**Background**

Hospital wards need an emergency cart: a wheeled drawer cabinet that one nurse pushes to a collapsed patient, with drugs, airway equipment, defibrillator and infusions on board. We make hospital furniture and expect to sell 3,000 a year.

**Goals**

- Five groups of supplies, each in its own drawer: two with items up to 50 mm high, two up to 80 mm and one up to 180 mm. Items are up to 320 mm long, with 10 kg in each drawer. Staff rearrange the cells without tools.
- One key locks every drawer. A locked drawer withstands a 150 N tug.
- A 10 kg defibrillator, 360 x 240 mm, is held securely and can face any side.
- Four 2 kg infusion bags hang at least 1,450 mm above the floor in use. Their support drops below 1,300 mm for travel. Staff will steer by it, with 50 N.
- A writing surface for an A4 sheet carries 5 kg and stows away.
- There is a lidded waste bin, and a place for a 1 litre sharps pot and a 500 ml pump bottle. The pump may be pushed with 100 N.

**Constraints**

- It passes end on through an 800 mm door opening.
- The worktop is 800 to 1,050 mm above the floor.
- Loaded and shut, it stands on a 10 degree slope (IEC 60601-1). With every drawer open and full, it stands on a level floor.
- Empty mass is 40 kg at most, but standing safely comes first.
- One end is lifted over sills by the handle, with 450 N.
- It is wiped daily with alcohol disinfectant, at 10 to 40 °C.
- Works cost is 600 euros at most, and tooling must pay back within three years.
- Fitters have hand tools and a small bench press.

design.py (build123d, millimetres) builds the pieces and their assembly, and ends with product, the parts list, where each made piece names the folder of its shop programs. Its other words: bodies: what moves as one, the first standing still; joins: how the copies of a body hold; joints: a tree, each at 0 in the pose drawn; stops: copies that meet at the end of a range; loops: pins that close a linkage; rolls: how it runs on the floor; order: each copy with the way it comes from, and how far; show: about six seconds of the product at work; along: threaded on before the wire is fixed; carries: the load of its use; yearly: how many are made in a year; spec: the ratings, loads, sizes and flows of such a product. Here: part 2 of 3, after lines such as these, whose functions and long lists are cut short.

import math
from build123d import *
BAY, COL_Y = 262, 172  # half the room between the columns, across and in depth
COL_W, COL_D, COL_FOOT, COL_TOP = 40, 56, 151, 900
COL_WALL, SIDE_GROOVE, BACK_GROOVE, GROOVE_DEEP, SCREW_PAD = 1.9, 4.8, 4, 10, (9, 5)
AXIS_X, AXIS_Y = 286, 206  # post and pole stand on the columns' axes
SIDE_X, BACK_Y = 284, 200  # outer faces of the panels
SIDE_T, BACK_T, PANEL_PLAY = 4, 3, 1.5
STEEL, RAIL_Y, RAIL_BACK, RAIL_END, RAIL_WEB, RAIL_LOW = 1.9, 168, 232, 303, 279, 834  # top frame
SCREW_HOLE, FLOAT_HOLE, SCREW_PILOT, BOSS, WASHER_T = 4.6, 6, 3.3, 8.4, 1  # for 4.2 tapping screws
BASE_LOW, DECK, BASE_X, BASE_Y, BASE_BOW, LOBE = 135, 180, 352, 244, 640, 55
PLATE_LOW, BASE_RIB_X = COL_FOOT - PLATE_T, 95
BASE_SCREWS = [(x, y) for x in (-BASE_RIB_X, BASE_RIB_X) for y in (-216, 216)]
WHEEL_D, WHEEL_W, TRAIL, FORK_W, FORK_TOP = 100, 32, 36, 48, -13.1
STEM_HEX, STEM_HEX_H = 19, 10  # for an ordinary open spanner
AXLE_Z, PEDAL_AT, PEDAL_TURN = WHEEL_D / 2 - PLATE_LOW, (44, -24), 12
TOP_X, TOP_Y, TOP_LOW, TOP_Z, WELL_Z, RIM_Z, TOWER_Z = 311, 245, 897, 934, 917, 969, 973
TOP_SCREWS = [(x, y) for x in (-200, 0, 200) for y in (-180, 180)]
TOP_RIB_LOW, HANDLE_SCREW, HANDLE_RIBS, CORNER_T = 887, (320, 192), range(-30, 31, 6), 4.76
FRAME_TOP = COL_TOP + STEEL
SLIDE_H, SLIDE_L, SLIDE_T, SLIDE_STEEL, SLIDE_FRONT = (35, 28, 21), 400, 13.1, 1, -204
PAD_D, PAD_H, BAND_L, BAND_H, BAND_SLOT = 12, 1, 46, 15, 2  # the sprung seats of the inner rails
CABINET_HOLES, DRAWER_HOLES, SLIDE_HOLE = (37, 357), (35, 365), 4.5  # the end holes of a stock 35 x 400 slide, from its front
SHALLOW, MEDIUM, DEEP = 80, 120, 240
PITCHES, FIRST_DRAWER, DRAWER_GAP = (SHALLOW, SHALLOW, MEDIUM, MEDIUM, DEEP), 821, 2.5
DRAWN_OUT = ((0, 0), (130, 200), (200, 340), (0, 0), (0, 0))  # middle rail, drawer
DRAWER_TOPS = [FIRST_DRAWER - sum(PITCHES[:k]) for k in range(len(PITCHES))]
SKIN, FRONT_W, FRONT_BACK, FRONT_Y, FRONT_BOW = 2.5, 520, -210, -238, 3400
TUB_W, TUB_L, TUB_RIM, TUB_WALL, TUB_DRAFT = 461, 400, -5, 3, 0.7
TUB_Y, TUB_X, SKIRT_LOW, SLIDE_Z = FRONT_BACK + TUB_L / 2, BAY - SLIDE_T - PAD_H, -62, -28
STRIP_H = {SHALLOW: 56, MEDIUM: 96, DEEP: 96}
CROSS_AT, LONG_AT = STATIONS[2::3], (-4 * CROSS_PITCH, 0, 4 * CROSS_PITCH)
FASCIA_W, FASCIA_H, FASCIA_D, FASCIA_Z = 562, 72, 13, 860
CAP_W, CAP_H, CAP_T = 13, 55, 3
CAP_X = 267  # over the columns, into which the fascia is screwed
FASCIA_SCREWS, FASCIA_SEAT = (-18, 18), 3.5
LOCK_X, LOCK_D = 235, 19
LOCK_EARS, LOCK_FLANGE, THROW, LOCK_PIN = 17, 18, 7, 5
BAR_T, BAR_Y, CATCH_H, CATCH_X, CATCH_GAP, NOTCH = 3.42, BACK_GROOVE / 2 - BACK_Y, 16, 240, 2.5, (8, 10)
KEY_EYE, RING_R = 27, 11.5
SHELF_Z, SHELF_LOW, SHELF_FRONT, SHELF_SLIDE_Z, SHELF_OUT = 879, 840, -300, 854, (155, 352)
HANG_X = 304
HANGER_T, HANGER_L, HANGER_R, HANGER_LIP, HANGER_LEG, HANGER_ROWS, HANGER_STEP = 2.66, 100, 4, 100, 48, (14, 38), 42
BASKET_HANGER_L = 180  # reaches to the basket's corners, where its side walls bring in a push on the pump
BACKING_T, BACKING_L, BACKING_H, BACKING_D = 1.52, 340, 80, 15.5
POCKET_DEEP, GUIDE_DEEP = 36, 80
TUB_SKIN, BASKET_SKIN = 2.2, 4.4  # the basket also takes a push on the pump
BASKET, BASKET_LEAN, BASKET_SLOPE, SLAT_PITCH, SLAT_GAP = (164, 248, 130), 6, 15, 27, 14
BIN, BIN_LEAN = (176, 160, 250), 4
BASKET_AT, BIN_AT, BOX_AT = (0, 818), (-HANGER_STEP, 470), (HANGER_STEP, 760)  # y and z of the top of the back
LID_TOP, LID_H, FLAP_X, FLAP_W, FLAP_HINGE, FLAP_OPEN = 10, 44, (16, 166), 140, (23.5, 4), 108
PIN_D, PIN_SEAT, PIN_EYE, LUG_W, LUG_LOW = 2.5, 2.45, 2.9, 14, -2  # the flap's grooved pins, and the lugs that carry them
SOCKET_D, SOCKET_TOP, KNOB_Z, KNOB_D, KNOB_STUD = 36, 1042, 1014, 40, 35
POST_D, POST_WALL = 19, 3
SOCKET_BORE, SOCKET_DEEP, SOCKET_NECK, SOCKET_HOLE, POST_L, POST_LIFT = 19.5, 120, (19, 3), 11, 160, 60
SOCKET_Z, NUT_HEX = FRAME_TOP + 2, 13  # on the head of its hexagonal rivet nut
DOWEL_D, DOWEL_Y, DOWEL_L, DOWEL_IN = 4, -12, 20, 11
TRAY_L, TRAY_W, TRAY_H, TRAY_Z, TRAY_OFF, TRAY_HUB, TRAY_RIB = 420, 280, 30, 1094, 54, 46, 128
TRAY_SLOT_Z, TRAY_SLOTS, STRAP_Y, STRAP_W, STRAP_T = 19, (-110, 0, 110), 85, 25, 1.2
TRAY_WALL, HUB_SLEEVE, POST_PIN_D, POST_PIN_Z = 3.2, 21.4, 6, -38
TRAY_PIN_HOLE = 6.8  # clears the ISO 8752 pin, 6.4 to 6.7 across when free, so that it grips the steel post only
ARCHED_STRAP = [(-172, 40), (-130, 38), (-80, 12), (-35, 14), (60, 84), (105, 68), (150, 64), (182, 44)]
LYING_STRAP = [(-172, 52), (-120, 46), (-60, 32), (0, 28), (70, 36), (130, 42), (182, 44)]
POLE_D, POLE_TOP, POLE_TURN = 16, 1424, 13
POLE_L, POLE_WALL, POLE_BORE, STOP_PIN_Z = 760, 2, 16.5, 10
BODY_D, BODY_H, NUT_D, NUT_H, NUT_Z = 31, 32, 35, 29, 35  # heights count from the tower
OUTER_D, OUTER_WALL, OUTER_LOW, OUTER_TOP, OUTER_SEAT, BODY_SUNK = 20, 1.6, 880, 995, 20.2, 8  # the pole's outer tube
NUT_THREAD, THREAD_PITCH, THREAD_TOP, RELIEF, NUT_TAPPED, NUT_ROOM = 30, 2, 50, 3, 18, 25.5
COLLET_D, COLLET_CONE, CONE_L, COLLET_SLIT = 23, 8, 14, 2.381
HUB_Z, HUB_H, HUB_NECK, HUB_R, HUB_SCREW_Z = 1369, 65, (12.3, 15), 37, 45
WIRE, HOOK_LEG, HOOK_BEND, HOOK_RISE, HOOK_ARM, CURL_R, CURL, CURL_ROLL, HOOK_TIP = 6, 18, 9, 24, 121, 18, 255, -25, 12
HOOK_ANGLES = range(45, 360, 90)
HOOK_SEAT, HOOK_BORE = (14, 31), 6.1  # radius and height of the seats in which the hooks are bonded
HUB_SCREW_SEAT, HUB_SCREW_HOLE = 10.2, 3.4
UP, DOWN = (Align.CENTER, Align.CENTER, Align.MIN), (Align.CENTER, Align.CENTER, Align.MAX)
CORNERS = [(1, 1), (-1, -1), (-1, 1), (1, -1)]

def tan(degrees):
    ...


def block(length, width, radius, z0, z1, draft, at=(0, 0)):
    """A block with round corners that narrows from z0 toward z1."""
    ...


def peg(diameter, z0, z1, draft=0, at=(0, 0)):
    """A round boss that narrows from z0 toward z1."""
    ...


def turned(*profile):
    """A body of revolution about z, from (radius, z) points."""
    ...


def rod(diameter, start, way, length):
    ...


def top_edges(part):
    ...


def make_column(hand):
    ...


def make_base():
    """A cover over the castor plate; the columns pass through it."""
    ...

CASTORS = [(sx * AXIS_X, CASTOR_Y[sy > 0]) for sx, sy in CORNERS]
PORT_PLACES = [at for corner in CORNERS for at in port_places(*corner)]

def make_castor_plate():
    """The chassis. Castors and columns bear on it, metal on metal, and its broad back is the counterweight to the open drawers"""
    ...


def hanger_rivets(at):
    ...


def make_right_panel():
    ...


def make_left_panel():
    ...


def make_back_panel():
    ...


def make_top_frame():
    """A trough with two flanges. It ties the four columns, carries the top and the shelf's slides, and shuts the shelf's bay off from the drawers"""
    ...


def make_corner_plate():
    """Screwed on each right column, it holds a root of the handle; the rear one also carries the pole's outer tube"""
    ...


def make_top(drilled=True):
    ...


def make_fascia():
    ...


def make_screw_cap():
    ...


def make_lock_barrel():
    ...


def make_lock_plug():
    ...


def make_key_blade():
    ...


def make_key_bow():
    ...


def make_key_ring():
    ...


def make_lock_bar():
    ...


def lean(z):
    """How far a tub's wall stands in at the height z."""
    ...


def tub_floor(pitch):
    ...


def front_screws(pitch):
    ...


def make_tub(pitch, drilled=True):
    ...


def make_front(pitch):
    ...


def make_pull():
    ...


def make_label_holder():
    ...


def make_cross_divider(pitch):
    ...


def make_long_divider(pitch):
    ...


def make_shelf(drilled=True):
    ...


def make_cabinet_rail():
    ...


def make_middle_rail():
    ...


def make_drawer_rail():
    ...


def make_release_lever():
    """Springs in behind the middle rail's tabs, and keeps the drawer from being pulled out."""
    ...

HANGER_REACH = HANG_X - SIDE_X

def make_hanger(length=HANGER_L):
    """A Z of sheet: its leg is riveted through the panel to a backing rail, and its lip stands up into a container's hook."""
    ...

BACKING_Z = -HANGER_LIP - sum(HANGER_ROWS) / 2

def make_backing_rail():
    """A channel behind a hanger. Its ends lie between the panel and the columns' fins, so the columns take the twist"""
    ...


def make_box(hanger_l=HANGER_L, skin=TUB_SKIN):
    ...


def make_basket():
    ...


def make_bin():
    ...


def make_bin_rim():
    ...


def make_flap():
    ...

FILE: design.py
def make_sharps_pot():
    return turned((0, 0), (55, 0), (63, 100), (61.5, 100), (53.5, 1.5), (0, 1.5))


def make_sharps_lid():
    return turned((63, 92), (70, 92), (70, 103), (67, 105), (66, 116), (61, 118), (58, 128), (45, 128), (45, 126), (56, 126), (61, 100), (63, 100))

def make_sharps_shutter():
    with BuildPart() as shutter:
        add(turned((0, 128), (57, 128), (57, 133), (53, 133), (52, 130.5), (0, 130.5)))
        with BuildSketch(Plane.XY.offset(128)), Locations((26, 0)):
            Ellipse(18, 30)
        extrude(amount=5, mode=Mode.SUBTRACT)
    return shutter.part


def make_bottle():
    return turned((0, 0), (33, 0), (36, 4), (36, 112), (32, 124), (22, 132), (13, 136), (13, 156), (11.5, 156), (11.5, 135), (21, 130.5), (31, 123), (35, 112), (35, 4), (32, 1), (0, 1))


def make_pump():
    with BuildPart() as pump:
        add(turned((13, 143), (17, 143), (17, 164), (10, 168), (8, 180), (5, 182), (5, 197), (14, 199), (15, 211), (0, 213), (0, 156), (13, 156)))
        with BuildLine(Plane.XZ) as spout:
            FilletPolyline((5, 205), (82, 205), (94, 187), radius=12)
        with BuildSketch(Plane(spout.line @ 0, z_dir=spout.line % 0)):
            Circle(3.2)
        sweep()
    return pump.part


# ---------------------------------------------------------------- defibrillator tray

SOCKET_L = SOCKET_TOP - SOCKET_Z


def make_socket():
    """Passes through the top's left tower. A screw down its bore holds it on the top frame, and a pin in its foot keeps it from turning."""
    r, bore, floor, hole, (neck, neck_l) = SOCKET_D / 2, SOCKET_BORE / 2, SOCKET_L - SOCKET_DEEP, SOCKET_HOLE / 2, SOCKET_NECK
    with BuildPart() as socket:
        add(turned((hole, 0), (neck / 2, 0), (neck / 2, neck_l), (r - 0.5, neck_l), (r, neck_l + 0.5), (r, SOCKET_L - 0.5),
                   (r - 0.5, SOCKET_L), (bore + 0.5, SOCKET_L), (bore, SOCKET_L - 0.5), (bore, floor), (hole, floor)))
        add(rod(8, (0, 0, KNOB_Z - SOCKET_Z), (-1, 0, 0), r), mode=Mode.SUBTRACT)  # M8, for the knob
        add(rod(DOWEL_D, (0, DOWEL_Y, neck_l), (0, 0, 1), DOWEL_IN), mode=Mode.SUBTRACT)
    return socket.part


def make_post():
    with BuildPart() as post:
        Cylinder(POST_D / 2, POST_L, align=DOWN)
        Hole(POST_D / 2 - POST_WALL)
        add(rod(POST_PIN_D, (0, -POST_D, POST_PIN_Z), (0, 1, 0), 2 * POST_D), mode=Mode.SUBTRACT)
    return post.part


def make_knob():
    with BuildPart() as knob:
        with Locations((0, 0, KNOB_STUD + 14)):
            Sphere(KNOB_D / 2)
        split(bisect_by=Plane.XY.offset(KNOB_STUD))
        add(make_knob_stud(), mode=Mode.SUBTRACT)
    return knob.part


def make_knob_stud():
    with BuildPart() as stud:
        add(turned((0, 0), (3, 0), (4, 1), (4, KNOB_STUD + 6), (0, KNOB_STUD + 6)))
        with BuildSketch(Plane.XY.offset(KNOB_STUD + 6)):  # its head is moulded into the knob
            RegularPolygon(6.5, 6, major_radius=False)
        extrude(amount=5.3)
    return stud.part


def tray_holes(way):
    """The slots in the rim that faces this way, and the hole for the post's pin."""
    with BuildPart() as holes:
        with Locations((TRAY_OFF + way[0] * TRAY_L / 2, way[1] * TRAY_W / 2, TRAY_SLOT_Z)):
            with Locations(*([(0, y) for y in (-STRAP_Y, STRAP_Y)] if way[0] else [(x, 0) for x in TRAY_SLOTS])):
                Box(*((12, STRAP_W + 2) if way[0] else (32, 12)), 4)
        if way[1]:
            add(rod(TRAY_PIN_HOLE, (0, way[1] * 8, POST_PIN_Z), (0, way[1], 0), TRAY_W / 2 - 2))
    return holes.part


def make_tray():
    low, at = SOCKET_TOP - TRAY_Z, (TRAY_OFF, 0)
    with BuildPart() as ribs:
        with PolarLocations(0, 4, angular_range=180):
            add(block(2 * TRAY_RIB + 2, 3.2, 0, 0, -30, 0.6))
        add(turned((0, 0), (TRAY_RIB, 0), (TRAY_RIB, -1), (TRAY_HUB / 2 - 2, -29), (0, -29)), mode=Mode.INTERSECT)
        with PolarLocations(TRAY_HUB / 2, 4, 45):  # four of them run on down the hub
            add(block(5, 3, 0, 0, low, 0.6))
    with BuildPart() as bore:  # six ribs in the hub hold the post, and its pin bears in the sleeve between them and in the wall
        add(peg(TRAY_HUB - 6, low, 0, 0.6))
        add(peg(HUB_SLEEVE + 6, 0, low, 0.6), mode=Mode.SUBTRACT)
        add(peg(HUB_SLEEVE, low, 0, 0.6))
        with PolarLocations(TRAY_HUB / 2 - 8, 6):
            add(block(16, 3, 0, 0, low, 0.6), mode=Mode.SUBTRACT)
        add(peg(POST_D + 0.3, low, 0))
    with BuildPart() as tray:
        add(block(TRAY_L, TRAY_W, 16, 0, TRAY_H, 1, at))
        add(block(TRAY_L - 2 * TRAY_WALL, TRAY_W - 2 * TRAY_WALL, 16 - TRAY_WALL, TRAY_H, TRAY_WALL, 1, at), mode=Mode.SUBTRACT)
        add([block(84, 84, 0, TRAY_H, 9, 20, (TRAY_OFF + sx * TRAY_L / 2, sy * TRAY_W / 2)) for sx, sy in CORNERS], mode=Mode.SUBTRACT)
        add([ribs.part, peg(TRAY_HUB + 1, 0, low, 0.6)])
        add(bore.part, mode=Mode.SUBTRACT)
        add([tray_holes(way) for way in ((1, 0), (-1, 0), (0, 1), (0, -1))], mode=Mode.SUBTRACT)
    return tray.part


def make_strap(path):
    """Elastic webbing; each end passes through the tray's rim and is folded back on itself."""
    rim, slot = TRAY_L / 2, TRAY_SLOT_Z - 2 + STRAP_T / 2
    eye = lambda side, end, high: [(side * (rim - 14), slot), (side * (rim + 9), slot), (side * (rim + 22), high), (side * (rim - 2), high + 5), end]
    with BuildPart() as strap:
        with BuildSketch(Plane.XZ):
            with BuildLine():
                FilletPolyline(path[0], *eye(-1, path[0], path[0][1] + 20)[:-1], *path, *eye(1, path[-1], 46)[-2::-1], path[-1], radius=7)
            trace(line_width=STRAP_T)
        extrude(amount=STRAP_W / 2, both=True)
    return strap.part


# ---------------------------------------------------------------- infusion pole

def make_pole():
    with BuildPart() as pole:
        Cylinder(POLE_D / 2, POLE_L, align=UP)
        Hole(POLE_D / 2 - POLE_WALL)
        add(rod(3, (0, -POLE_D, STOP_PIN_Z), (0, 1, 0), 2 * POLE_D), mode=Mode.SUBTRACT)
        add(rod(3, (0, -POLE_D, POLE_L - POLE_TOP + HUB_Z + HUB_SCREW_Z), (0, 1, 0), 2 * POLE_D), mode=Mode.SUBTRACT)  # M3, in both walls
    return pole.part


SEAT_L = (COLLET_D - POLE_BORE) / 2 / tan(COLLET_CONE)
COLLET_H, COLLET_TIP = NUT_Z + NUT_ROOM - THREAD_TOP, COLLET_D - 2 * CONE_L * tan(COLLET_CONE)


def make_outer_tube():  # takes the pole's bending down to the column
    with BuildPart() as tube:
        Cylinder(OUTER_D / 2, OUTER_TOP - OUTER_LOW, align=UP)
        Hole(OUTER_D / 2 - OUTER_WALL)
    return tube.part


def make_collet_body():
    """Bonded on the outer tube's end and clear of the top, with a conical seat for the collet."""
    seat, floor, thread, bore, root = OUTER_SEAT / 2, OUTER_TOP - TOWER_Z, NUT_THREAD / 2, POLE_BORE / 2, 0.7 * THREAD_PITCH
    return turned((bore, floor), (seat, floor), (seat, -BODY_SUNK), (BODY_D / 2 - 1, -BODY_SUNK), (BODY_D / 2, 1 - BODY_SUNK), (BODY_D / 2, BODY_H),
                  (thread - root, BODY_H), (thread - root, BODY_H + RELIEF), (thread, BODY_H + RELIEF), (thread, THREAD_TOP - 1), (thread - 1, THREAD_TOP),
                  (COLLET_D / 2, THREAD_TOP), (bore, THREAD_TOP - SEAT_L))


def make_collet():
    """A slit nylon cone. The nut wedges it in its seat, where it stays until the nut is slackened and the pole lifted"""
    with BuildPart() as collet:
        add(turned((POLE_D / 2, -CONE_L), (COLLET_TIP / 2, -CONE_L), (COLLET_D / 2, 0), (COLLET_D / 2, COLLET_H), (POLE_D / 2, COLLET_H)))
        add(block(COLLET_D, COLLET_SLIT, 0, -CONE_L, COLLET_H, 0, (COLLET_D / 2, 0)), mode=Mode.SUBTRACT)
    return collet.part


def make_collet_nut(tapped=True):
    core = NUT_THREAD - THREAD_PITCH
    with BuildPart() as nut:
        add(peg(NUT_D, 0, NUT_H, 0.6))
        with PolarLocations(NUT_D / 2 + 1, 8):
            add(block(5, 2.6, 1, 0, NUT_H - 2, 0.6))  # grip ribs
        add([peg(core - 0.1, 0, NUT_ROOM, 0.6), peg(POLE_D + 1.5, NUT_ROOM, NUT_H, 1)], mode=Mode.SUBTRACT)
        if tapped:
            add([peg(core, 0, NUT_TAPPED + 2 * THREAD_PITCH), peg(NUT_THREAD, 0, NUT_TAPPED)], mode=Mode.SUBTRACT)
    return nut.part


def make_hook():
    with BuildPart() as hook_wire:
        with BuildLine() as path:
            leg = Line((0, 0, 0), (0, 0, HOOK_LEG))
            knee = Edge.make_circle(HOOK_BEND, Plane((HOOK_BEND, 0, HOOK_LEG), x_dir=(-1, 0, 0), z_dir=(0, 1, 0)), 0, 90 - HOOK_RISE)
            arm = Line(knee @ 1, knee @ 1 + (knee % 1) * HOOK_ARM)
            inward = Vector(0, 1, 0).cross(arm % 1).rotate(Axis((0, 0, 0), arm % 1), CURL_ROLL)
            curl = Edge.make_circle(CURL_R, Plane(arm @ 1 + inward * CURL_R, x_dir=-inward, z_dir=(arm % 1).cross(inward)), 0, CURL)
            add([knee, curl])
            Line(curl @ 1, curl @ 1 + (curl % 1) * HOOK_TIP)
        with BuildSketch():
            Circle(WIRE / 2)
        sweep(path=path.wire())
    return hook_wire.part


def hub_screw_recess():
    return rod(7, (0, -HUB_SCREW_SEAT, HUB_SCREW_Z), (0, -1, 0), 40)


def hub_notches():
    """The hooks' arms lie in these."""
    rise = math.radians(HOOK_RISE)
    knee_r, knee_z = HOOK_SEAT[0] + HOOK_BEND * (1 - math.sin(rise)), HOOK_SEAT[1] + HOOK_LEG + HOOK_BEND * math.cos(rise)
    under = [(r, knee_z + (r - knee_r) * tan(HOOK_RISE) - WIRE / 2 / math.cos(rise)) for r in (HUB_R - 9, HUB_R + 2)]
    with BuildPart() as notches:
        with BuildSketch(*[Plane.XZ.rotated((0, 0, a)) for a in HOOK_ANGLES]):
            Polygon(*under, (HUB_R + 2, HUB_H), (HUB_R - 9, HUB_H), align=None)
        extrude(amount=WIRE / 2 + 0.15, both=True)
    return notches.part


def make_hub(drilled=True):
    (neck, neck_h), (seat_r, seat_z), depth = HUB_NECK, HOOK_SEAT, POLE_TOP - HUB_Z
    slope, floor, bore = (HUB_R - neck - 0.2) / (HUB_H - neck_h), neck_h + 7, POLE_BORE / 2
    outside, point = [(0, 0), (neck, 0), (neck + 0.2, neck_h), (HUB_R, HUB_H)], depth + POLE_D / 2 * tan(31)
    seats = PolarLocations(seat_r, 4, HOOK_ANGLES[0]).locations
    mouth, end = (bore, bore) if drilled else (bore - 0.1, bore - 0.6)
    with BuildPart() as hub:
        add([at * peg(HOOK_BORE + 4.2, neck_h, seat_z + HOOK_LEG - 2, 0.6) for at in seats])
        add([at * peg(HOOK_BORE - 0.1, HUB_H, floor, 0.55) for at in seats], mode=Mode.SUBTRACT)
        add(turned(*outside, (0, HUB_H)), mode=Mode.INTERSECT)
        add(turned(*outside, (HUB_R - 2.8, HUB_H), (neck - 2.6 + 7 * slope, floor), (10.9, floor), (10.5, depth + 1.5), (0, point + 3)))
        add([hub_notches(), hub_screw_recess(), turned((0, 0), (bore + 0.7, 0), (mouth, bore + 0.7 - mouth), (end, point - end * tan(31)), (0, point))], mode=Mode.SUBTRACT)
        if drilled:
            add([rod(HUB_SCREW_HOLE, (0, -12, HUB_SCREW_Z), (0, 1, 0), 24), *[at * peg(HOOK_BORE, HUB_H, seat_z) for at in seats]], mode=Mode.SUBTRACT)
    return hub.part


# ---------------------------------------------------------------- castors and fasteners

def make_castor_stem():
    with BuildPart() as stem:
        add(turned((0, 25), (5, 25), (6, 24), (6, -STEM_HEX_H), (23, -STEM_HEX_H), (24, -STEM_HEX_H - 1), (24, FORK_TOP + 0.1), (8, FORK_TOP + 0.1), (8, -24), (0, -24)))  # M12 x 25
        with BuildSketch():
            RegularPolygon(STEM_HEX / 2, 6, major_radius=False)
        extrude(amount=-STEM_HEX_H)
    return stem.part


def make_castor_axle():
    """The axle with its dark caps, and the brake's pivot plugs."""
    with BuildPart() as axle:
        add(rod(10, (TRAIL, -FORK_W / 2, AXLE_Z), (0, 1, 0), FORK_W))
        for side in (-1, 1):
            with BuildSketch(Plane.XZ.offset(side * (FORK_W / 2 - 3))):
                with Locations((TRAIL, AXLE_Z)):
                    Circle(18)
                with Locations((TRAIL - 6, AXLE_Z + 43)):
                    Circle(6.5)
            extrude(amount=3.5, both=True)
            with Locations((TRAIL - 4, side * (FORK_W / 2 - 5.5), AXLE_Z)):
                Box(4, 2, 43, align=UP)
    return axle.part

def make_castor_fork():
    with BuildPart() as fork:
        with BuildSketch(Plane.XZ):
            Polygon((0, FORK_TOP), (50, FORK_TOP), (70, -30), (66, -44), (TRAIL + 30, AXLE_Z), (TRAIL - 44, AXLE_Z), (-8, -50), (0, -44), align=None)
            with Locations((TRAIL, AXLE_Z)):
                Circle(46)
        extrude(amount=FORK_W / 2, both=True)
        add(peg(FORK_W + 2, FORK_TOP, -48))
        add([rod(WHEEL_D + 4, (TRAIL, -WHEEL_W / 2 - 1, AXLE_Z), (0, 1, 0), WHEEL_W + 2), peg(16.2, 0, -24.1), make_castor_axle()], mode=Mode.SUBTRACT)
        with Locations((PEDAL_AT[0] + 22, 0, PEDAL_AT[1] - 12)):
            Box(58, WHEEL_W + 2, 40, mode=Mode.SUBTRACT)  # room for the pedal
        add(rod(5.2, (PEDAL_AT[0], -20, PEDAL_AT[1]), (0, 1, 0), 40), mode=Mode.SUBTRACT)
    return fork.part


def make_castor_wheel():
    with BuildPart() as wheel:
        add(rod(WHEEL_D, (TRAIL, -WHEEL_W / 2, AXLE_Z), (0, 1, 0), WHEEL_W))
        fillet(wheel.edges().filter_by(GeomType.CIRCLE), 7)
        add(rod(10.2, (TRAIL, -WHEEL_W, AXLE_Z), (0, 1, 0), 2 * WHEEL_W), mode=Mode.SUBTRACT)
    return wheel.part


def make_castor_pedal():
    x, z = PEDAL_AT
    with BuildPart() as pedal:
        with BuildSketch(Plane.XZ), Locations(PEDAL_AT):
            Polygon((-4, 4), (40, 8), (62, 2), (62, -10), (36, -6), (24, -15), (18, -13), (14, -4), (-4, -4), align=None)
        extrude(amount=WHEEL_W / 2, both=True)
        add(rod(5, (x, -19.5, z), (0, 1, 0), 39))
    return pedal.part


def make_rivet(grip):
    """A 4 mm dome blind rivet as set."""
    with BuildPart() as body:
        with BuildSketch(Plane.XZ):
            with BuildLine():
                Polyline((4.2, 0.59), (4.2, 0), (2, 0), (2, -grip))
                Spline((2, -grip), (2.9, -grip - 1.6), (2.16, -grip - 4), tangents=((1, 0), (-0.2, -1)))
                Polyline((2.16, -grip - 4), (1.225, -grip - 4), (1.225, 1.7))
                ThreePointArc((1.225, 1.7), (2.69, 1.39), (4.2, 0.59))
            make_face()
        revolve(axis=Axis.Z)
    return body.part


def make_spreading_rivet(grip):
    """A 4 mm blind rivet for plastics, as set: its body folds into three broad legs."""
    with BuildPart() as body:
        add(make_rivet(grip))
        with Locations((0, 0, -grip)), PolarLocations(3.7, 3):
            Box(4.6, 3.6, 1.4, align=DOWN)
    return body.part


def make_tapping_screw(d, length):
    with BuildPart() as screw:
        add(turned((0, 0.83 * d), (0.62 * d, 0.83 * d), (0.95 * d, 0.45 * d), (0.95 * d, 0), (d / 2, 0), (d / 2, 0.8 * d - length), (0.1 * d, -length), (0, -length)))
        with Locations((0, 0, 0.4 * d)), PolarLocations(0, 2, angular_range=180):
            Box(d, 0.2 * d, d, align=UP, mode=Mode.SUBTRACT)
    return screw.part

def socket_screw(head, d, length, key):
    with BuildPart() as screw:
        add(turned(*head, (d / 2, 0.1 * d - length), (0.4 * d, -length), (0, -length)))
        with BuildSketch(Plane.XY.offset(head[0][1])):
            RegularPolygon(key / 2, 6, major_radius=False)
        extrude(amount=-0.4 * d, mode=Mode.SUBTRACT)
    return screw.part


def make_foot_screw():
    return socket_screw([(0, 0), (6.72, 0), (3, -3.72)], 6, 30, 4)


def make_rail_screw():
    return socket_screw([(0, 3.3), (2.4, 3.3), (4.7, 1.4), (5.25, 0.5), (5.25, 0), (3, 0)], 6, 16, 4)


def make_socket_bolt():
    return socket_screw([(0, 10), (7.1, 10), (8, 9), (8, 0), (5, 0)], 10, 40, 8)


def make_hub_screw():
    return socket_screw([(0, 1.65), (1.2, 1.65), (2.6, 0.66), (2.85, 0.25), (2.85, 0), (1.5, 0)], 3, 20, 2)


def make_washer():
    with BuildPart() as washer:
        Cylinder(6, WASHER_T, align=UP)
        fillet(top_edges(washer), 0.2)
        Hole(2.15)
    return washer.part


def make_rivet_nut():
    """M10, flat head; without the bulge that setting raises under the frame"""
    with BuildPart() as nut:
        Cylinder(9.5, 2, align=UP)
        with BuildSketch():
            RegularPolygon((NUT_HEX - 0.1) / 2, 6, major_radius=False)
        extrude(amount=-20)
        chamfer(nut.faces().sort_by(Axis.Z)[0].edges(), 0.4)
        Hole(5)
        add(peg(11, -10, 2), mode=Mode.SUBTRACT)  # the neck that folds
    return nut.part


def make_spring_pin(d, length):
    with BuildPart() as pin:
        Cylinder(d / 2, length, align=DOWN)
        chamfer(pin.edges().filter_by(GeomType.CIRCLE), 0.2 * d, 0.1 * d)
        Hole(0.3 * d)
        with Locations((0, -d / 2)):
            Box(0.12 * d, d, length, align=DOWN, mode=Mode.SUBTRACT)
    return pin.part


def make_hinge_pin():
    """Three grooves raise ridges on the half that sits in the rim; the flap turns on the plain half."""
    with BuildPart() as pin:
        Cylinder(PIN_D / 2, 20, align=UP)
        chamfer(pin.edges().filter_by(GeomType.CIRCLE), 0.3)
        with PolarLocations(PIN_D / 2, 3):
            Box(0.6, 0.4, 10, align=UP, mode=Mode.SUBTRACT)
    return pin.part


# ---------------------------------------------------------------- places

def facing(origin, way, x_dir=None):
    return Location(Plane(origin, x_dir=x_dir, z_dir=way))


def hung(at, side=1):
    return Location((side * HANG_X, *at), (0, 0, 90 - 90 * side))


drawer_places = [Pos(0, -out, z) for z, (_, out) in zip(DRAWER_TOPS, DRAWN_OUT)]
slides = ([(facing((side * BAY, SLIDE_FRONT, z + SLIDE_Z), (-side, 0, 0), (0, -1, 0)), out) for z, out in zip(DRAWER_TOPS, DRAWN_OUT) for side in (1, -1)]
          + [(facing((-RAIL_WEB, side * RAIL_Y, SHELF_SLIDE_Z), (0, -side, 0), (-1, 0, 0)), SHELF_OUT) for side in (1, -1)])
castor_places = [Location((*at, PLATE_LOW), (0, 0, 180)) for at in CASTORS]
hanger_places = [hung(BASKET_AT), hung(BIN_AT), hung(BOX_AT, -1)]
basket_place, bin_place, box_place = [at * Rot(0, angle, 0) for at, angle in zip(hanger_places, (BASKET_LEAN, BIN_LEAN, BASKET_LEAN))]
pot_place, bottle_place = [basket_place * Pos(x, y, BASKET_SKIN - BASKET[2]) for x, y in ((BASKET[0] / 2, -43), (110, 66))]
fascia_place = facing((0, -COL_Y - COL_D, FASCIA_Z), (0, -1, 0), (1, 0, 0))
lock_place = fascia_place * Pos(LOCK_X, 0, FASCIA_D)
ring_place = lock_place * Pos(0, -RING_R - 1.1, KEY_EYE)
spare_place = ring_place * Pos(0, -RING_R - 1.1, 0) * Rot(-90, 0, 0) * Pos(0, 0, -KEY_EYE)
socket_place, tray_place = [Pos(-AXIS_X, AXIS_Y, z) for z in (SOCKET_Z, TRAY_Z)]
pole_place, hub_place = [Location((AXIS_X, AXIS_Y, z), (0, 0, POLE_TURN)) for z in (POLE_TOP - POLE_L, HUB_Z)]
knob_place = facing((-AXIS_X - POST_D / 2, AXIS_Y, KNOB_Z), (-1, 0, 0))
FLIP, BRAKED = Rot(180, 0, 0), (2, 3)

if __name__ == "__main__":
    drawers = list(zip(PITCHES, drawer_places))
    tubs, fronts = ({pitch: make(pitch) for pitch in set(PITCHES)} for make in (make_tub, make_front))
    crosses, longs = ({STRIP_H[pitch]: make(pitch) for pitch in (SHALLOW, MEDIUM)} for make in (make_cross_divider, make_long_divider))
    strip_places = [(STRIP_H[pitch], at * Pos(0, TUB_Y, tub_floor(pitch) + STRIP_H[pitch] / 2)) for pitch, at in drawers]
    cross_places = [(h, at * Pos(0, y) * Rot(90, 0, 0)) for h, at in strip_places for y in CROSS_AT]
    long_places = [(h, at * Pos(x, 0) * Rot(0, 0, 90) * Rot(-90, 0, 0)) for h, at in strip_places for x in LONG_AT]
    low, high = STRIP_H[SHALLOW], STRIP_H[MEDIUM]
    right_column, left_column, corner, hanger, backing = make_column(1), make_column(-1), make_corner_plate(), make_hanger(), make_backing_rail()
    cabinet_rail, middle_rail, drawer_rail, lever = make_cabinet_rail(), make_middle_rail(), make_drawer_rail(), make_release_lever()
    stem, fork, axle, wheel, pedal = make_castor_stem(), make_castor_fork(), make_castor_axle(), make_castor_wheel(), make_castor_pedal()
    pull, holder, cap, wire_hook, blade, key_bow = make_pull(), make_label_holder(), make_screw_cap(), make_hook(), make_key_blade(), make_key_bow()
    frame_rivet, drawer_rivet, hanger_rivet = make_rivet(SLIDE_STEEL + STEEL), make_spreading_rivet(SLIDE_STEEL + PAD_H + SKIN + 0.05), make_rivet(HANGER_T + SIDE_T + BACKING_T)
    screw, long_screw, base_screw, small_screw = *[make_tapping_screw(4.2, length) for length in (13, 16, 32)], make_tapping_screw(2.9, 9.5)
    foot_screw, rail_screw, washer, pin = make_foot_screw(), make_rail_screw(), make_washer(), make_hinge_pin()
    handle_screws = [Pos(HANDLE_SCREW[0], side * HANDLE_SCREW[1], FRAME_TOP) for side in (1, -1)]
    top_screws, base_screws = [Pos(*at, COL_TOP) for at in TOP_SCREWS], [Pos(*at, PLATE_LOW) for at in BASE_SCREWS]
    assembly = Compound(children=[
        Pos() * make_base(),  # Base-1
        *[Rot(0, 0, a) * Pos(BAY, COL_Y, COL_FOOT) * right_column for a in (0, 180)],  # Right-hand column
        *[Rot(0, 0, a) * Pos(-BAY, COL_Y, COL_FOOT) * left_column for a in (0, 180)],  # Left-hand column
        Pos(0, 0, PLATE_LOW) * make_castor_plate(),  # Castor plate-1
        *[at * FLIP * washer for at in base_screws],  # Base washer
        *[at * Pos(0, 0, -WASHER_T) * FLIP * base_screw for at in base_screws],  # Base screw
        *[Pos(*at, PLATE_LOW) * FLIP * foot_screw for at in PORT_PLACES],  # Foot screw
        *[at * stem for at in castor_places],  # Castor stem
        *[at * fork for at in castor_places],  # Castor fork
        *[at * axle for at in castor_places],  # Castor axle
        *[at * wheel for at in castor_places],  # Castor wheel
        *[castor_places[k] * pedal for k in BRAKED],  # Castor pedal
        facing((SIDE_X - SIDE_T, 0, DECK), (1, 0, 0), (0, 1, 0)) * make_right_panel(),  # Right panel-1
        facing((-SIDE_X, 0, DECK), (1, 0, 0), (0, 1, 0)) * make_left_panel(),  # Left panel-1
        facing((0, BACK_Y, DECK), (0, -1, 0), (1, 0, 0)) * make_back_panel(),  # Back panel-1
        Pos() * make_top_frame(),  # Top frame-1
        *[at * corner for at in (Pos(0, 0, FRAME_TOP), Pos(0, 0, FRAME_TOP + CORNER_T) * FLIP)],  # Corner plate
        *[Pos(x, y, FRAME_TOP + CORNER_T * (x > 0)) * rail_screw for x, y in PORT_PLACES],  # Rail screw
        Pos() * make_top(),  # Top-1
        *[at * FLIP * washer for at in top_screws + handle_screws],  # Top washer
        *[at * Pos(0, 0, -WASHER_T) * FLIP * screw for at in top_screws],  # Top screw
        *[at * Pos(0, 0, -WASHER_T) * FLIP * long_screw for at in handle_screws],  # Handle screw
        fascia_place * make_fascia(),  # Fascia-1
        *[fascia_place * Pos(x, y, FASCIA_SEAT) * screw for x in (-CAP_X, CAP_X) for y in FASCIA_SCREWS],  # Fascia screw
        *[fascia_place * Pos(x, 0, FASCIA_D - CAP_T) * cap for x in (-CAP_X, CAP_X)],  # Screw cap
        lock_place * make_lock_barrel(),  # Lock barrel-1
        lock_place * make_lock_plug(),  # Lock plug-1
        *[lock_place * Pos(0, y, -LOCK_FLANGE - 2) * FLIP * small_screw for y in (-LOCK_EARS, LOCK_EARS)],  # Lock screw
        *[at * blade for at in (lock_place, spare_place)],  # Key blade
        *[at * key_bow for at in (lock_place, spare_place)],  # Key bow
        ring_place * make_key_ring(),  # Key ring-1
        facing((0, BAR_Y + BAR_T / 2, 0), (0, -1, 0), (1, 0, 0)) * make_lock_bar(),  # Lock bar-1
        *[at * cabinet_rail for at, _ in slides],  # Cabinet rail
        *[at * Pos(out[0], 0) * middle_rail for at, out in slides],  # Middle rail
        *[at * Pos(out[1], 0) * drawer_rail for at, out in slides],  # Drawer rail
        *[at * Pos(out[1], 0) * lever for at, out in slides],  # Release lever
        *[at * Pos(-x, 0, SLIDE_STEEL) * frame_rivet for at, _ in slides for x in CABINET_HOLES],  # Frame rivet
        *[at * Pos(out[1] - x, 0, SLIDE_T - SLIDE_STEEL) * FLIP * drawer_rivet for at, out in slides for x in DRAWER_HOLES],  # Drawer rivet
        *[at * tubs[pitch] for pitch, at in drawers[:2]],  # Shallow tub
        *[at * tubs[pitch] for pitch, at in drawers[2:4]],  # Medium tub
        *[at * tubs[pitch] for pitch, at in drawers[4:]],  # Deep tub
        *[at * fronts[pitch] for pitch, at in drawers[:2]],  # Shallow front
        *[at * fronts[pitch] for pitch, at in drawers[2:4]],  # Medium front
        *[at * fronts[pitch] for pitch, at in drawers[4:]],  # Deep front
        *[at * pull for at in drawer_places],  # Pull
        *[at * holder for at in drawer_places],  # Label holder
        *[at * facing((x, FRONT_BACK + lean(z) + TUB_WALL + 0.01, z), (0, 1, 0)) * long_screw for pitch, at in drawers for x, z in front_screws(pitch)],  # Front screw
        *[at * crosses[h] for h, at in cross_places if h == low],  # Low cross divider
        *[at * crosses[h] for h, at in cross_places if h == high],  # High cross divider
        *[at * longs[h] for h, at in long_places if h == low],  # Low long divider
        *[at * longs[h] for h, at in long_places if h == high],  # High long divider
        Pos(-SHELF_OUT[1], 0) * make_shelf(),  # Shelf-1
        hanger_places[0] * make_hanger(BASKET_HANGER_L),  # Basket hanger-1
        *[at * hanger for at in hanger_places[1:]],  # Hanger
        *[facing((side * (SIDE_X - SIDE_T), 0, z + BACKING_Z), (-side, 0, 0), (0, 1, 0)) * backing for side, (_, z) in ((1, BASKET_AT), (1, BIN_AT), (-1, BOX_AT))],  # Backing rail
        *[at * facing((HANGER_T - HANGER_REACH, y, z), (1, 0, 0)) * hanger_rivet for at in hanger_places for y, z in hanger_rivets((0, 0))],  # Hanger rivet
        basket_place * make_basket(),  # Basket-1
        box_place * make_box(),  # Storage box-1
        bin_place * make_bin(),  # Bin-1
        bin_place * make_bin_rim(),  # Bin rim-1
        bin_place * make_flap(),  # Bin flap-1
        *[bin_place * facing((FLAP_HINGE[0], side * (BIN[1] / 2 + 2.5), FLAP_HINGE[1]), (0, -side, 0)) * pin for side in (-1, 1)],  # Hinge pin
        pot_place * make_sharps_pot(),  # Sharps pot-1
        pot_place * make_sharps_lid(),  # Sharps lid-1
        pot_place * make_sharps_shutter(),  # Sharps shutter-1
        bottle_place * make_bottle(),  # Bottle-1
        bottle_place * make_pump(),  # Bottle pump-1
        socket_place * make_socket(),  # Socket-1
        socket_place * Pos(0, DOWEL_Y, SOCKET_NECK[1] + DOWEL_IN) * make_spring_pin(DOWEL_D, DOWEL_L),  # Socket pin-1
        socket_place * Pos(0, 0, SOCKET_L - SOCKET_DEEP) * make_socket_bolt(),  # Socket screw-1
        Pos(-AXIS_X, AXIS_Y, FRAME_TOP) * make_rivet_nut(),  # Rivet nut-1
        knob_place * make_knob(),  # Knob-1
        knob_place * make_knob_stud(),  # Knob stud-1
        tray_place * make_post(),  # Post-1
        tray_place * make_tray(),  # Tray-1
        tray_place * facing((0, 22.5, POST_PIN_Z), (0, 1, 0)) * make_spring_pin(POST_PIN_D, 45),  # Post pin-1
        tray_place * Pos(TRAY_OFF, -STRAP_Y) * make_strap(ARCHED_STRAP),  # Front strap-1
        tray_place * Pos(TRAY_OFF, STRAP_Y) * make_strap(LYING_STRAP),  # Rear strap-1
        Pos(AXIS_X, AXIS_Y, OUTER_LOW) * make_outer_tube(),  # Outer tube-1
        Pos(AXIS_X, AXIS_Y, TOWER_Z) * make_collet_body(),  # Collet body-1
        Pos(AXIS_X, AXIS_Y, TOWER_Z + THREAD_TOP) * make_collet(),  # Collet-1
        Pos(AXIS_X, AXIS_Y, TOWER_Z + NUT_Z) * make_collet_nut(),  # Collet nut-1
        pole_place * make_pole(),  # Pole-1
        pole_place * facing((0, 10, STOP_PIN_Z), (0, 1, 0)) * make_spring_pin(3, 20),  # Stop pin-1
        hub_place * make_hub(),  # Hub-1
        hub_place * facing((0, -HUB_SCREW_SEAT, HUB_SCREW_Z), (0, -1, 0)) * make_hub_screw(),  # Hub screw-1
        *[hub_place * Rot(0, 0, a) * Pos(HOOK_SEAT[0], 0, HOOK_SEAT[1]) * wire_hook for a in HOOK_ANGLES],  # Hook
    ])

WHITE, IVORY, BLUE = "#d3d3e4 plastic", "#ece9e6 plastic", "#069bd7 plastic"


def made(name, material, finish, **more):
    return {name: {"folder": name.lower().replace(" ", "_").replace("-", "_"), "material": material, "finish": finish, **more}}


def unit(sold_as, parts, **more):
    return {name: {"bought": sold_as, "material": material, "finish": finish, "grams": grams, **more} for name, (material, finish, grams) in parts.items()}


def thread(male, d, pitch, start, end):
    return {"male": male, "d": d, "pitch": pitch, "from": list(start), "to": list(end)}


def copies(name, *numbers):
    return [f"{name}-{n}" for n in numbers]


def count(name, last, first=1):
    return copies(name, *range(first, last + 1))


def put(names, way, travel, **more):
    return {"put": [names] if isinstance(names, str) else names, "from": list(way), "travel": travel, **more}


def group(name, first, steps, way, travel):
    return [{"group": name, "steps": [{"put": [first]}, *steps]}, put("@" + name, way, travel)]


def joint(name, kind, on, moves, at, axis, span=None, **more):
    return {"name": name, "type": kind, "on": on, "moves": moves, "at": list(at), "axis": list(axis), **({"range": list(span)} if span else {}), **more}


pieces = {
    **{k: v for name in ("Base", "Top", "Fascia", "Screw cap", "Right panel", "Left panel", "Back panel", "Shallow front", "Medium front", "Deep front", "Shelf", "Tray", "Hub", "Collet body")
       for k, v in made(name, "ABS", WHITE).items()},
    **{k: v for name in ("Shallow tub", "Medium tub", "Deep tub") for k, v in made(name, "ABS", IVORY).items()},
    **{k: v for name in ("Low cross divider", "High cross divider", "Low long divider", "High long divider") for k, v in made(name, "PP", IVORY).items()},
    **{k: v for name in ("Basket", "Storage box", "Bin") for k, v in made(name, "PP", WHITE).items()},
    **{k: v for name in ("Castor plate", "Top frame", "Lock bar", "Hanger", "Basket hanger", "Backing rail") for k, v in made(name, "mild steel S235", "zinc steel").items()},
    **{k: v for name in ("Pole", "Outer tube", "Corner plate", "Post", "Hook") for k, v in made(name, "stainless steel 304", "stainless steel").items()},
    **made("Right-hand column", "aluminium 6063-T6", "#069bd7 paint"), **made("Left-hand column", "aluminium 6063-T6", "#069bd7 paint"),
    **made("Pull", "ABS", BLUE), **made("Label holder", "PC", "clear"), **made("Bin rim", "PP", BLUE), **made("Bin flap", "PP", BLUE),
    **made("Socket", "stainless steel 303", "stainless steel"), **made("Collet", "PA6", WHITE), **made("Collet nut", "acetal (POM)", WHITE),
    **unit("ball-bearing drawer slide 35 x 400, full extension, hold-in detent, lever release, 25 kg",
           {"Cabinet rail": ("steel", "blackened steel", 150), "Middle rail": ("steel", "blackened steel", 140), "Drawer rail": ("steel", "blackened steel", 110),
            "Release lever": ("acetal (POM)", "black plastic", 1.4)}),
    **unit("shrouded hospital castor 100 x 32, stem M12 x 25 with hexagon 19, 80 kg, two of four with brake",
           {"Castor stem": ("zinc steel", "zinc steel", 90), "Castor fork": ("PA6", "#d0d0d4 plastic", 150), "Castor axle": ("steel", "black plastic", 50),
            "Castor wheel": ("rubber", "#46464b rubber", 190), "Castor pedal": ("PA6", "#38383c plastic", 25)}),

    **unit("central lock 19 with two-eared flange and drive pin, quarter turn, 2 keys",
           {"Lock barrel": ("zinc die-cast", "chrome", 26), "Lock plug": ("zinc die-cast", "chrome", 26), "Key blade": ("brass, nickel-plated", "nickel", 4), "Key bow": ("PA6", "black plastic", 3)}),
    **unit("split key ring 25", {"Key ring": ("spring steel", "nickel", 1.2)}),
    **unit("ball knob 40 with stud M8 x 35", {"Knob": ("PA6", WHITE, 34), "Knob stud": ("stainless steel", "stainless steel", 21)}),
    **unit("round sharps pot 1 litre", {"Sharps pot": ("PP", "#e8ae00 plastic", 60), "Sharps lid": ("PP", "#f0bc00 plastic", 35), "Sharps shutter": ("PP", "#c8141e plastic", 15)}),
    **unit("pump bottle 500 ml", {"Bottle": ("HDPE", "#d8dae4 plastic", 40), "Bottle pump": ("PP", "#e6e2e4 plastic", 20)}),
    **unit("elastic strap 25 x 650 with hook-and-loop ends", {"Front strap": ("fabric", "black fabric", 20)}),
    **unit("elastic strap 25 x 630 with hook-and-loop ends", {"Rear strap": ("fabric", "black fabric", 20)}),
    **unit("steel blind rivet 4 x 8, dome, zinc steel, grip 2.5 to 4.5", {"Frame rivet": ("mild steel", "zinc steel", 0.97)}, set=True),
    **unit("tri-fold load-spreading rivet for plastics 4 x 18, aluminium, grip 1 to 7", {"Drawer rivet": ("aluminium AlMg3.5", "aluminium", 0.5)}, set=True),
    **unit("blind rivet 4 x 12, dome, aluminium, grip 6.5 to 8.5", {"Hanger rivet": ("aluminium AlMg3.5", "aluminium", 0.33)}, set=True),
    **unit("hexagonal blind rivet nut M10, flat head, sheet 1-3.5, steel", {"Rivet nut": ("zinc steel", "zinc steel", 12.77)}),
    **unit("large or penny washer ISO7093 M4, 12 x 1, zinc steel", {name: ("mild steel", "zinc steel", 0.77) for name in ("Top washer", "Base washer")}),
    **unit("grooved pin ISO 8745 2.5 x 20, half-length grooves, stainless", {"Hinge pin": ("stainless steel", "stainless steel", 0.76)}),
    # A spring pin is wider than its hole and closes up in it; all are drawn as fitted
    **unit("slotted spring pin ISO 8752 3 x 20, heavy duty, 6.32 kN", {"Stop pin": ("spring steel", "oiled spring steel", 0.66)}, flexible=True),
    **unit("slotted spring pin ISO 8752 4 x 20, heavy duty, 11.24 kN", {"Socket pin": ("spring steel", "oiled spring steel", 1.2)}),
    **unit("slotted spring pin ISO 8752 6 x 45, stainless", {"Post pin": ("stainless spring steel 301", "stainless steel", 6)}, flexible=True),
    "Top screw": {"bought": "TAPPING 4.2x13"}, "Fascia screw": {"bought": "TAPPING 4.2x13"}, "Front screw": {"bought": "TAPPING 4.2x16"}, "Lock screw": {"bought": "TAPPING 2.9x9.5"},
    "Handle screw": {"bought": "TAPPING 4.2x16"}, "Base screw": {"bought": "TAPPING 4.2x32"},
    # These four and the castors' stems come with a dry nylon locking patch, which doesn't harm ABS
    "Socket screw": {"bought": "ISO4762 M10x40", "material": "stainless steel", "finish": "stainless steel"},
    "Foot screw": {"bought": "ISO10642 M6x30"}, "Rail screw": {"bought": "ISO7380 M6x16"}, "Hub screw": {"bought": "ISO7380 M3x20"},
}
for name, threads in {
    "Castor stem": [thread(True, 12, 1.75, (0, 0, 0), (0, 0, 25))],
    "Rivet nut": [thread(False, 10, 1.5, (0, 0, -10), (0, 0, -20))],
    "Knob stud": [thread(True, 8, 1.25, (0, 0, 0), (0, 0, KNOB_STUD))],
    "Collet body": [thread(True, NUT_THREAD, THREAD_PITCH, (0, 0, NUT_Z), (0, 0, THREAD_TOP))],
    "Collet nut": [thread(False, NUT_THREAD, THREAD_PITCH, (0, 0, 0), (0, 0, NUT_TAPPED))],
}.items():
    pieces[name]["threads"] = threads
pieces["Release lever"]["flexible"] = True

bodies = {"frame": ["Base-1"], "plug": ["Lock plug-1"], "key": ["Key blade-1", "Key bow-1", "Key ring-1"], "spare key": ["Key blade-2", "Key bow-2"], "lock bar": ["Lock bar-1"],
          "basket": ["Basket-1", "Sharps pot-1", "Sharps lid-1", "Sharps shutter-1", "Bottle-1", "Bottle pump-1"], "box": ["Storage box-1"],
          "bin": ["Bin-1", "Bin rim-1", *count("Hinge pin", 2)], "flap": ["Bin flap-1"], "knob": ["Knob-1", "Knob stud-1"], "tray": ["Tray-1", "Post-1", "Post pin-1", "Front strap-1", "Rear strap-1"],
          "nut": ["Collet nut-1"], "pole": ["Pole-1", "Stop pin-1", "Hub-1", "Hub screw-1", *count("Hook", 4)]}
joins = [
    *[[cap, "Fascia-1", "snap"] for cap in count("Screw cap", 2)], *[[pin, "Bin rim-1", "press"] for pin in count("Hinge pin", 2)],
    ["Stop pin-1", "Pole-1", "press"], ["Post pin-1", "Post-1", "press"], ["Socket pin-1", "Socket-1", "press"], ["Rivet nut-1", "Top frame-1", "crimp"], ["Key ring-1", "Key bow-1", "linked"],
    *[[wire, "Hub-1", "glue"] for wire in count("Hook", 4)], ["Collet body-1", "Outer tube-1", "glue"], ["Outer tube-1", "Corner plate-1", "weld"],  # epoxy; TIG
    *[[f"{panel} panel-1", f"{hand}-hand column-{n}", "glue"]  # a bead of silicone along each groove, laid from inside once the panel is in
      for panel, hand, n in (("Right", "Right", 1), ("Right", "Left", 2), ("Left", "Right", 2), ("Left", "Left", 1), ("Back", "Right", 1), ("Back", "Left", 1))],
    ["Bin rim-1", "Bin-1", "rests"], ["Sharps pot-1", "Basket-1", "rests"], ["Bottle-1", "Basket-1", "rests"],
    ["Front strap-1", "Tray-1", "sew"], ["Rear strap-1", "Tray-1", "sew"],
]
PX, NX, PY, NY, PZ, NZ = (1, 0, 0), (-1, 0, 0), (0, 1, 0), (0, -1, 0), (0, 0, 1), (0, 0, -1)
joints, castor_order, drawer_order = [], [], []

for n, at in enumerate(castor_places, 1):
    fork, wheel, pedal = (f"{part} {n}" for part in ("fork", "wheel", "pedal"))
    bodies |= {fork: [f"Castor fork-{n}", f"Castor axle-{n}"], wheel: [f"Castor wheel-{n}"]}
    joints += [joint(f"swivel {n}", "hinge", "frame", fork, at.position, PZ), joint(wheel, "hinge", fork, wheel, (at * Pos(TRAIL, 0, AXLE_Z)).position, PY)]
    brake = copies("Castor pedal", BRAKED.index(n - 1) + 1) if n - 1 in BRAKED else []
    if brake:
        bodies[pedal] = brake
        joints.append(joint(f"brake {n}", "hinge", fork, pedal, (at * Pos(PEDAL_AT[0], 0, PEDAL_AT[1])).position, NY, (0, PEDAL_TURN), holds_by=[*brake, f"Castor fork-{n}"]))
    castor_order.append(put([f"Castor stem-{n}", *bodies[fork], *bodies[wheel], *brake], NZ, 40))

SIZES = [("Shallow", "Low", 1), ("Shallow", "Low", 2), ("Medium", "High", 1), ("Medium", "High", 2), ("Deep", "High", 1)]
for n, name in enumerate([f"drawer {k}" for k in range(1, 6)] + ["shelf"], 1):
    at, (middle, out) = slides[2 * n - 1]
    way, sides = (NX, (PY, NY)) if name == "shelf" else (NY, (PX, NX))
    rails, rivets = [[f"Drawer rail-{k}", f"Release lever-{k}"] for k in (2 * n - 1, 2 * n)], count("Drawer rivet", 4 * n, 4 * n - 3)
    steps = [step for k, side in enumerate(sides) for step in (put(rails[k], side, 20), put(rivets[2 * k:2 * k + 2], side, 20))]
    if name == "shelf":
        tub, rest = "Shelf-1", []
    else:
        size, height, k = SIZES[n - 1]
        m = n if height == "Low" else n - 2
        tub, front, screws = f"{size} tub-{k}", f"{size} front-{k}", count("Front screw", 6 * n, 6 * n - 5)
        across, along = count(f"{height} cross divider", 4 * m, 4 * m - 3), count(f"{height} long divider", 3 * m, 3 * m - 2)
        rest = [front, f"Pull-{n}", f"Label holder-{n}", *screws, *across, *along]
        steps += [*[put(copy, NY, 40) for copy in rest[:3]], put(screws, PY, 20), put(across, PZ, 260), put(along, PZ, 260)]
        joins += [[f"Label holder-{n}", f"Pull-{n}", "glue"], *[[strip, tub, "rests"] for strip in across + along]]
    middles = {f"{name} slide {k + 1}": 2 * n - 1 + k for k in (0, 1)}
    aside = {"spare key": 90} if n == 1 else {}  # the hanging key swings out of the top drawer's way
    outer, inner = (-middle, SLIDE_L / 2 - middle), (middle - out, SLIDE_L / 2 + middle - out)
    bodies |= {**{body: copies("Middle rail", k) for body, k in middles.items()}, name: [tub, *rails[0], *rails[1], *rivets, *rest]}
    joints += [joint(body, "slide", "frame", body, slides[k - 1][0].position, way, outer, after=aside | {name: inner[1]}) for body, k in middles.items()]
    joints.append(joint(name, "slide", f"{name} slide 2", name, at.position, way, inner, after=aside))
    drawer_order += group(name, tub, steps, way, SLIDE_L + 40)


def outer_rails(*numbers):
    return copies("Cabinet rail", *numbers) + copies("Middle rail", *numbers)


def moved(name, middle, inner):
    return {f"{name} slide 1": middle, f"{name} slide 2": middle, name: inner}


def shut(name, out):
    return moved(name, -out[0], out[0] - out[1])


ALL_SHUT = shut("drawer 2", DRAWN_OUT[1]) | shut("drawer 3", DRAWN_OUT[2])
POLE_DOWN, POLE_UP = TOWER_Z + NUT_Z + NUT_H + THREAD_PITCH - HUB_Z, OUTER_LOW - (POLE_TOP - POLE_L + STOP_PIN_Z + 1.5)
BIN_UP, BASKET_UP, POLE_FRONT = bin_place.z_axis.direction, basket_place.z_axis.direction, -pole_place.y_axis.direction
joints += [
    joint("lock", "hinge", "frame", "plug", lock_place.position, NY, (0, 90), after=ALL_SHUT, holds_by=["Lock plug-1", "Lock barrel-1"]),
    joint("lock bar", "slide", "frame", "lock bar", (BAY + GROOVE_DEEP / 2, BAR_Y, FASCIA_Z), PZ),
    joint("key", "slide", "plug", "key", lock_place.position, NY, (0, 20), loose=True),
    joint("spare key", "hinge", "key", "spare key", ring_place.position, NY, slack=True),
    # Above this range a container's hook widens to its mouth; it is lifted on, off its hanger, and carried away
    *[joint(body, "slide", "frame", body, at.position, PZ, (0, POCKET_DEEP / 3), lifts_off=True) for body, at in zip(("basket", "bin", "box"), hanger_places)],
    joint("flap", "hinge", "bin", "flap", (bin_place * Pos(FLAP_HINGE[0], 0, FLAP_HINGE[1])).position, NY, (0, FLAP_OPEN), holds_by="hand"),
    joint("knob", "screw", "frame", "knob", knob_place.position, NX, (0, 2520), pitch=1.25, comes_out=True),
    # The knob clamps the post anywhere in this range; above it the tray is lifted out
    joint("tray", "turn-slide", "frame", "tray", tray_place.position, PZ, (0, POST_LIFT), after={"knob": 360}, comes_out=True, holds_by=["Knob stud-1", "Post-1"]),
    joint("nut", "screw", "frame", "nut", pole_place.position, PZ, (0, 2880), pitch=THREAD_PITCH, comes_out=True),
    joint("pole", "turn-slide", "frame", "pole", pole_place.position, PZ, (POLE_DOWN, POLE_UP), after={"nut": 360}, holds_by=["Collet-1", "Pole-1"]),
]


def panel_steps(name, out, hangers, first, last):
    """A side panel takes its hangers and backing rails, and then slides down its grooves."""
    steps = [put(hangers, out, 30), put(count("Backing rail", last, first), [-v for v in out], 30), put(count("Hanger rivet", 4 * last, 4 * first - 3), out, 30)]
    return group(name.lower(), f"{name}-1", steps, PZ, 730)


order = [
    {"put": ["Castor plate-1"]}, put("Base-1", PZ, 30), put(count("Base washer", 4), NZ, 10), put(count("Base screw", 4), NZ, 40),
    put(count("Right-hand column", 2) + count("Left-hand column", 2), PZ, 50), put(count("Foot screw", 8), NZ, 40), *castor_order,
    *panel_steps("Right panel", PX, ["Basket hanger-1", "Hanger-1"], 1, 2), *panel_steps("Left panel", NX, ["Hanger-2"], 3, 3), put("Back panel-1", PZ, 730), put("Lock bar-1", NX, 30),
    *[step for k, way in ((1, NX), (2, PX)) for step in (put(outer_rails(*range(k, 11, 2)), way, 20),
                                                        put([f"Frame rivet-{2 * r - e}" for r in range(k, 11, 2) for e in (0, 1)], way, 20))],
    *group("top frame", "Top frame-1", [put(outer_rails(11), NY, 20), put(count("Frame rivet", 22, 21), NY, 20),
                                        put(outer_rails(12), PY, 20), put(count("Frame rivet", 24, 23), PY, 20), put("Rivet nut-1", PZ, 25)], PZ, 80),
    *group("pole", "Corner plate-1", [put("Outer tube-1", PZ, 40), put("Collet body-1", PZ, 40), put("Pole-1", PZ, 370), put("Stop pin-1", POLE_FRONT, 25)], PZ, 260),
    put("Corner plate-2", PZ, 20), put(count("Rail screw", 8), PZ, 20), put("Top-1", PZ, 540),
    *group("socket", "Socket-1", [put("Socket pin-1", NZ, 20)], PZ, 90), put("Socket screw-1", PZ, 170),
    *[{"put": count(name, 6), "path": [[0, 0, -120], [0, -500, 0]]} for name in ("Top washer", "Top screw")],
    *[{"put": names, "path": [[0, 0, -40], [200, 0, 0]]} for names in (count("Top washer", 8, 7), count("Handle screw", 2))],
    *group("fascia", "Fascia-1", [put(["Lock barrel-1", "Lock plug-1"], PY, 30), put(count("Lock screw", 2), PY, 15)], NY, 50),
    put(count("Fascia screw", 4), NY, 25), put(count("Screw cap", 2), NY, 10), *drawer_order,
    {"group": "basket", "steps": [{"put": ["Basket-1"]}, put(bodies["basket"][1:4], BASKET_UP, 140), put(bodies["basket"][4:], BASKET_UP, 140)]},
    *[{"put": [copy], "path": [[0, 0, POCKET_DEEP + 2], [side * 200, 0, 0]]} for copy, side in (("@basket", 1), ("Bin-1", 1), ("Storage box-1", -1))],
    *group("lid", "Bin rim-1", [put("Bin flap-1", BIN_UP, 20), put("Hinge pin-1", NY, 25), put("Hinge pin-2", PY, 25)], BIN_UP, 45),
    # The post is clamped in V-jaws just under the hub and the tray rides free on it, so the jaws take the pin's press, not the moulding.
    *group("tray", "Post-1", [put("Tray-1", PZ, 60), put("Post pin-1", NY, 50), {"put": ["Front strap-1", "Rear strap-1"], "in_place": "threaded"}], PZ, 120),
    put(["Knob-1", "Knob stud-1"], NX, 20),
    put("Collet-1", PZ, POLE_L), put("Collet nut-1", PZ, POLE_L),
    *group("hub", "Hub-1", [put(count("Hook", 4), PZ, 40)], PZ, 70), put("Hub screw-1", POLE_FRONT, 40),
    put(["Key blade-1", "Key bow-1"], NY, 25), put(["Key blade-2", "Key bow-2"], NY, 25), {"put": ["Key ring-1"], "in_place": "wound"},  # a split ring, drawn closed
]
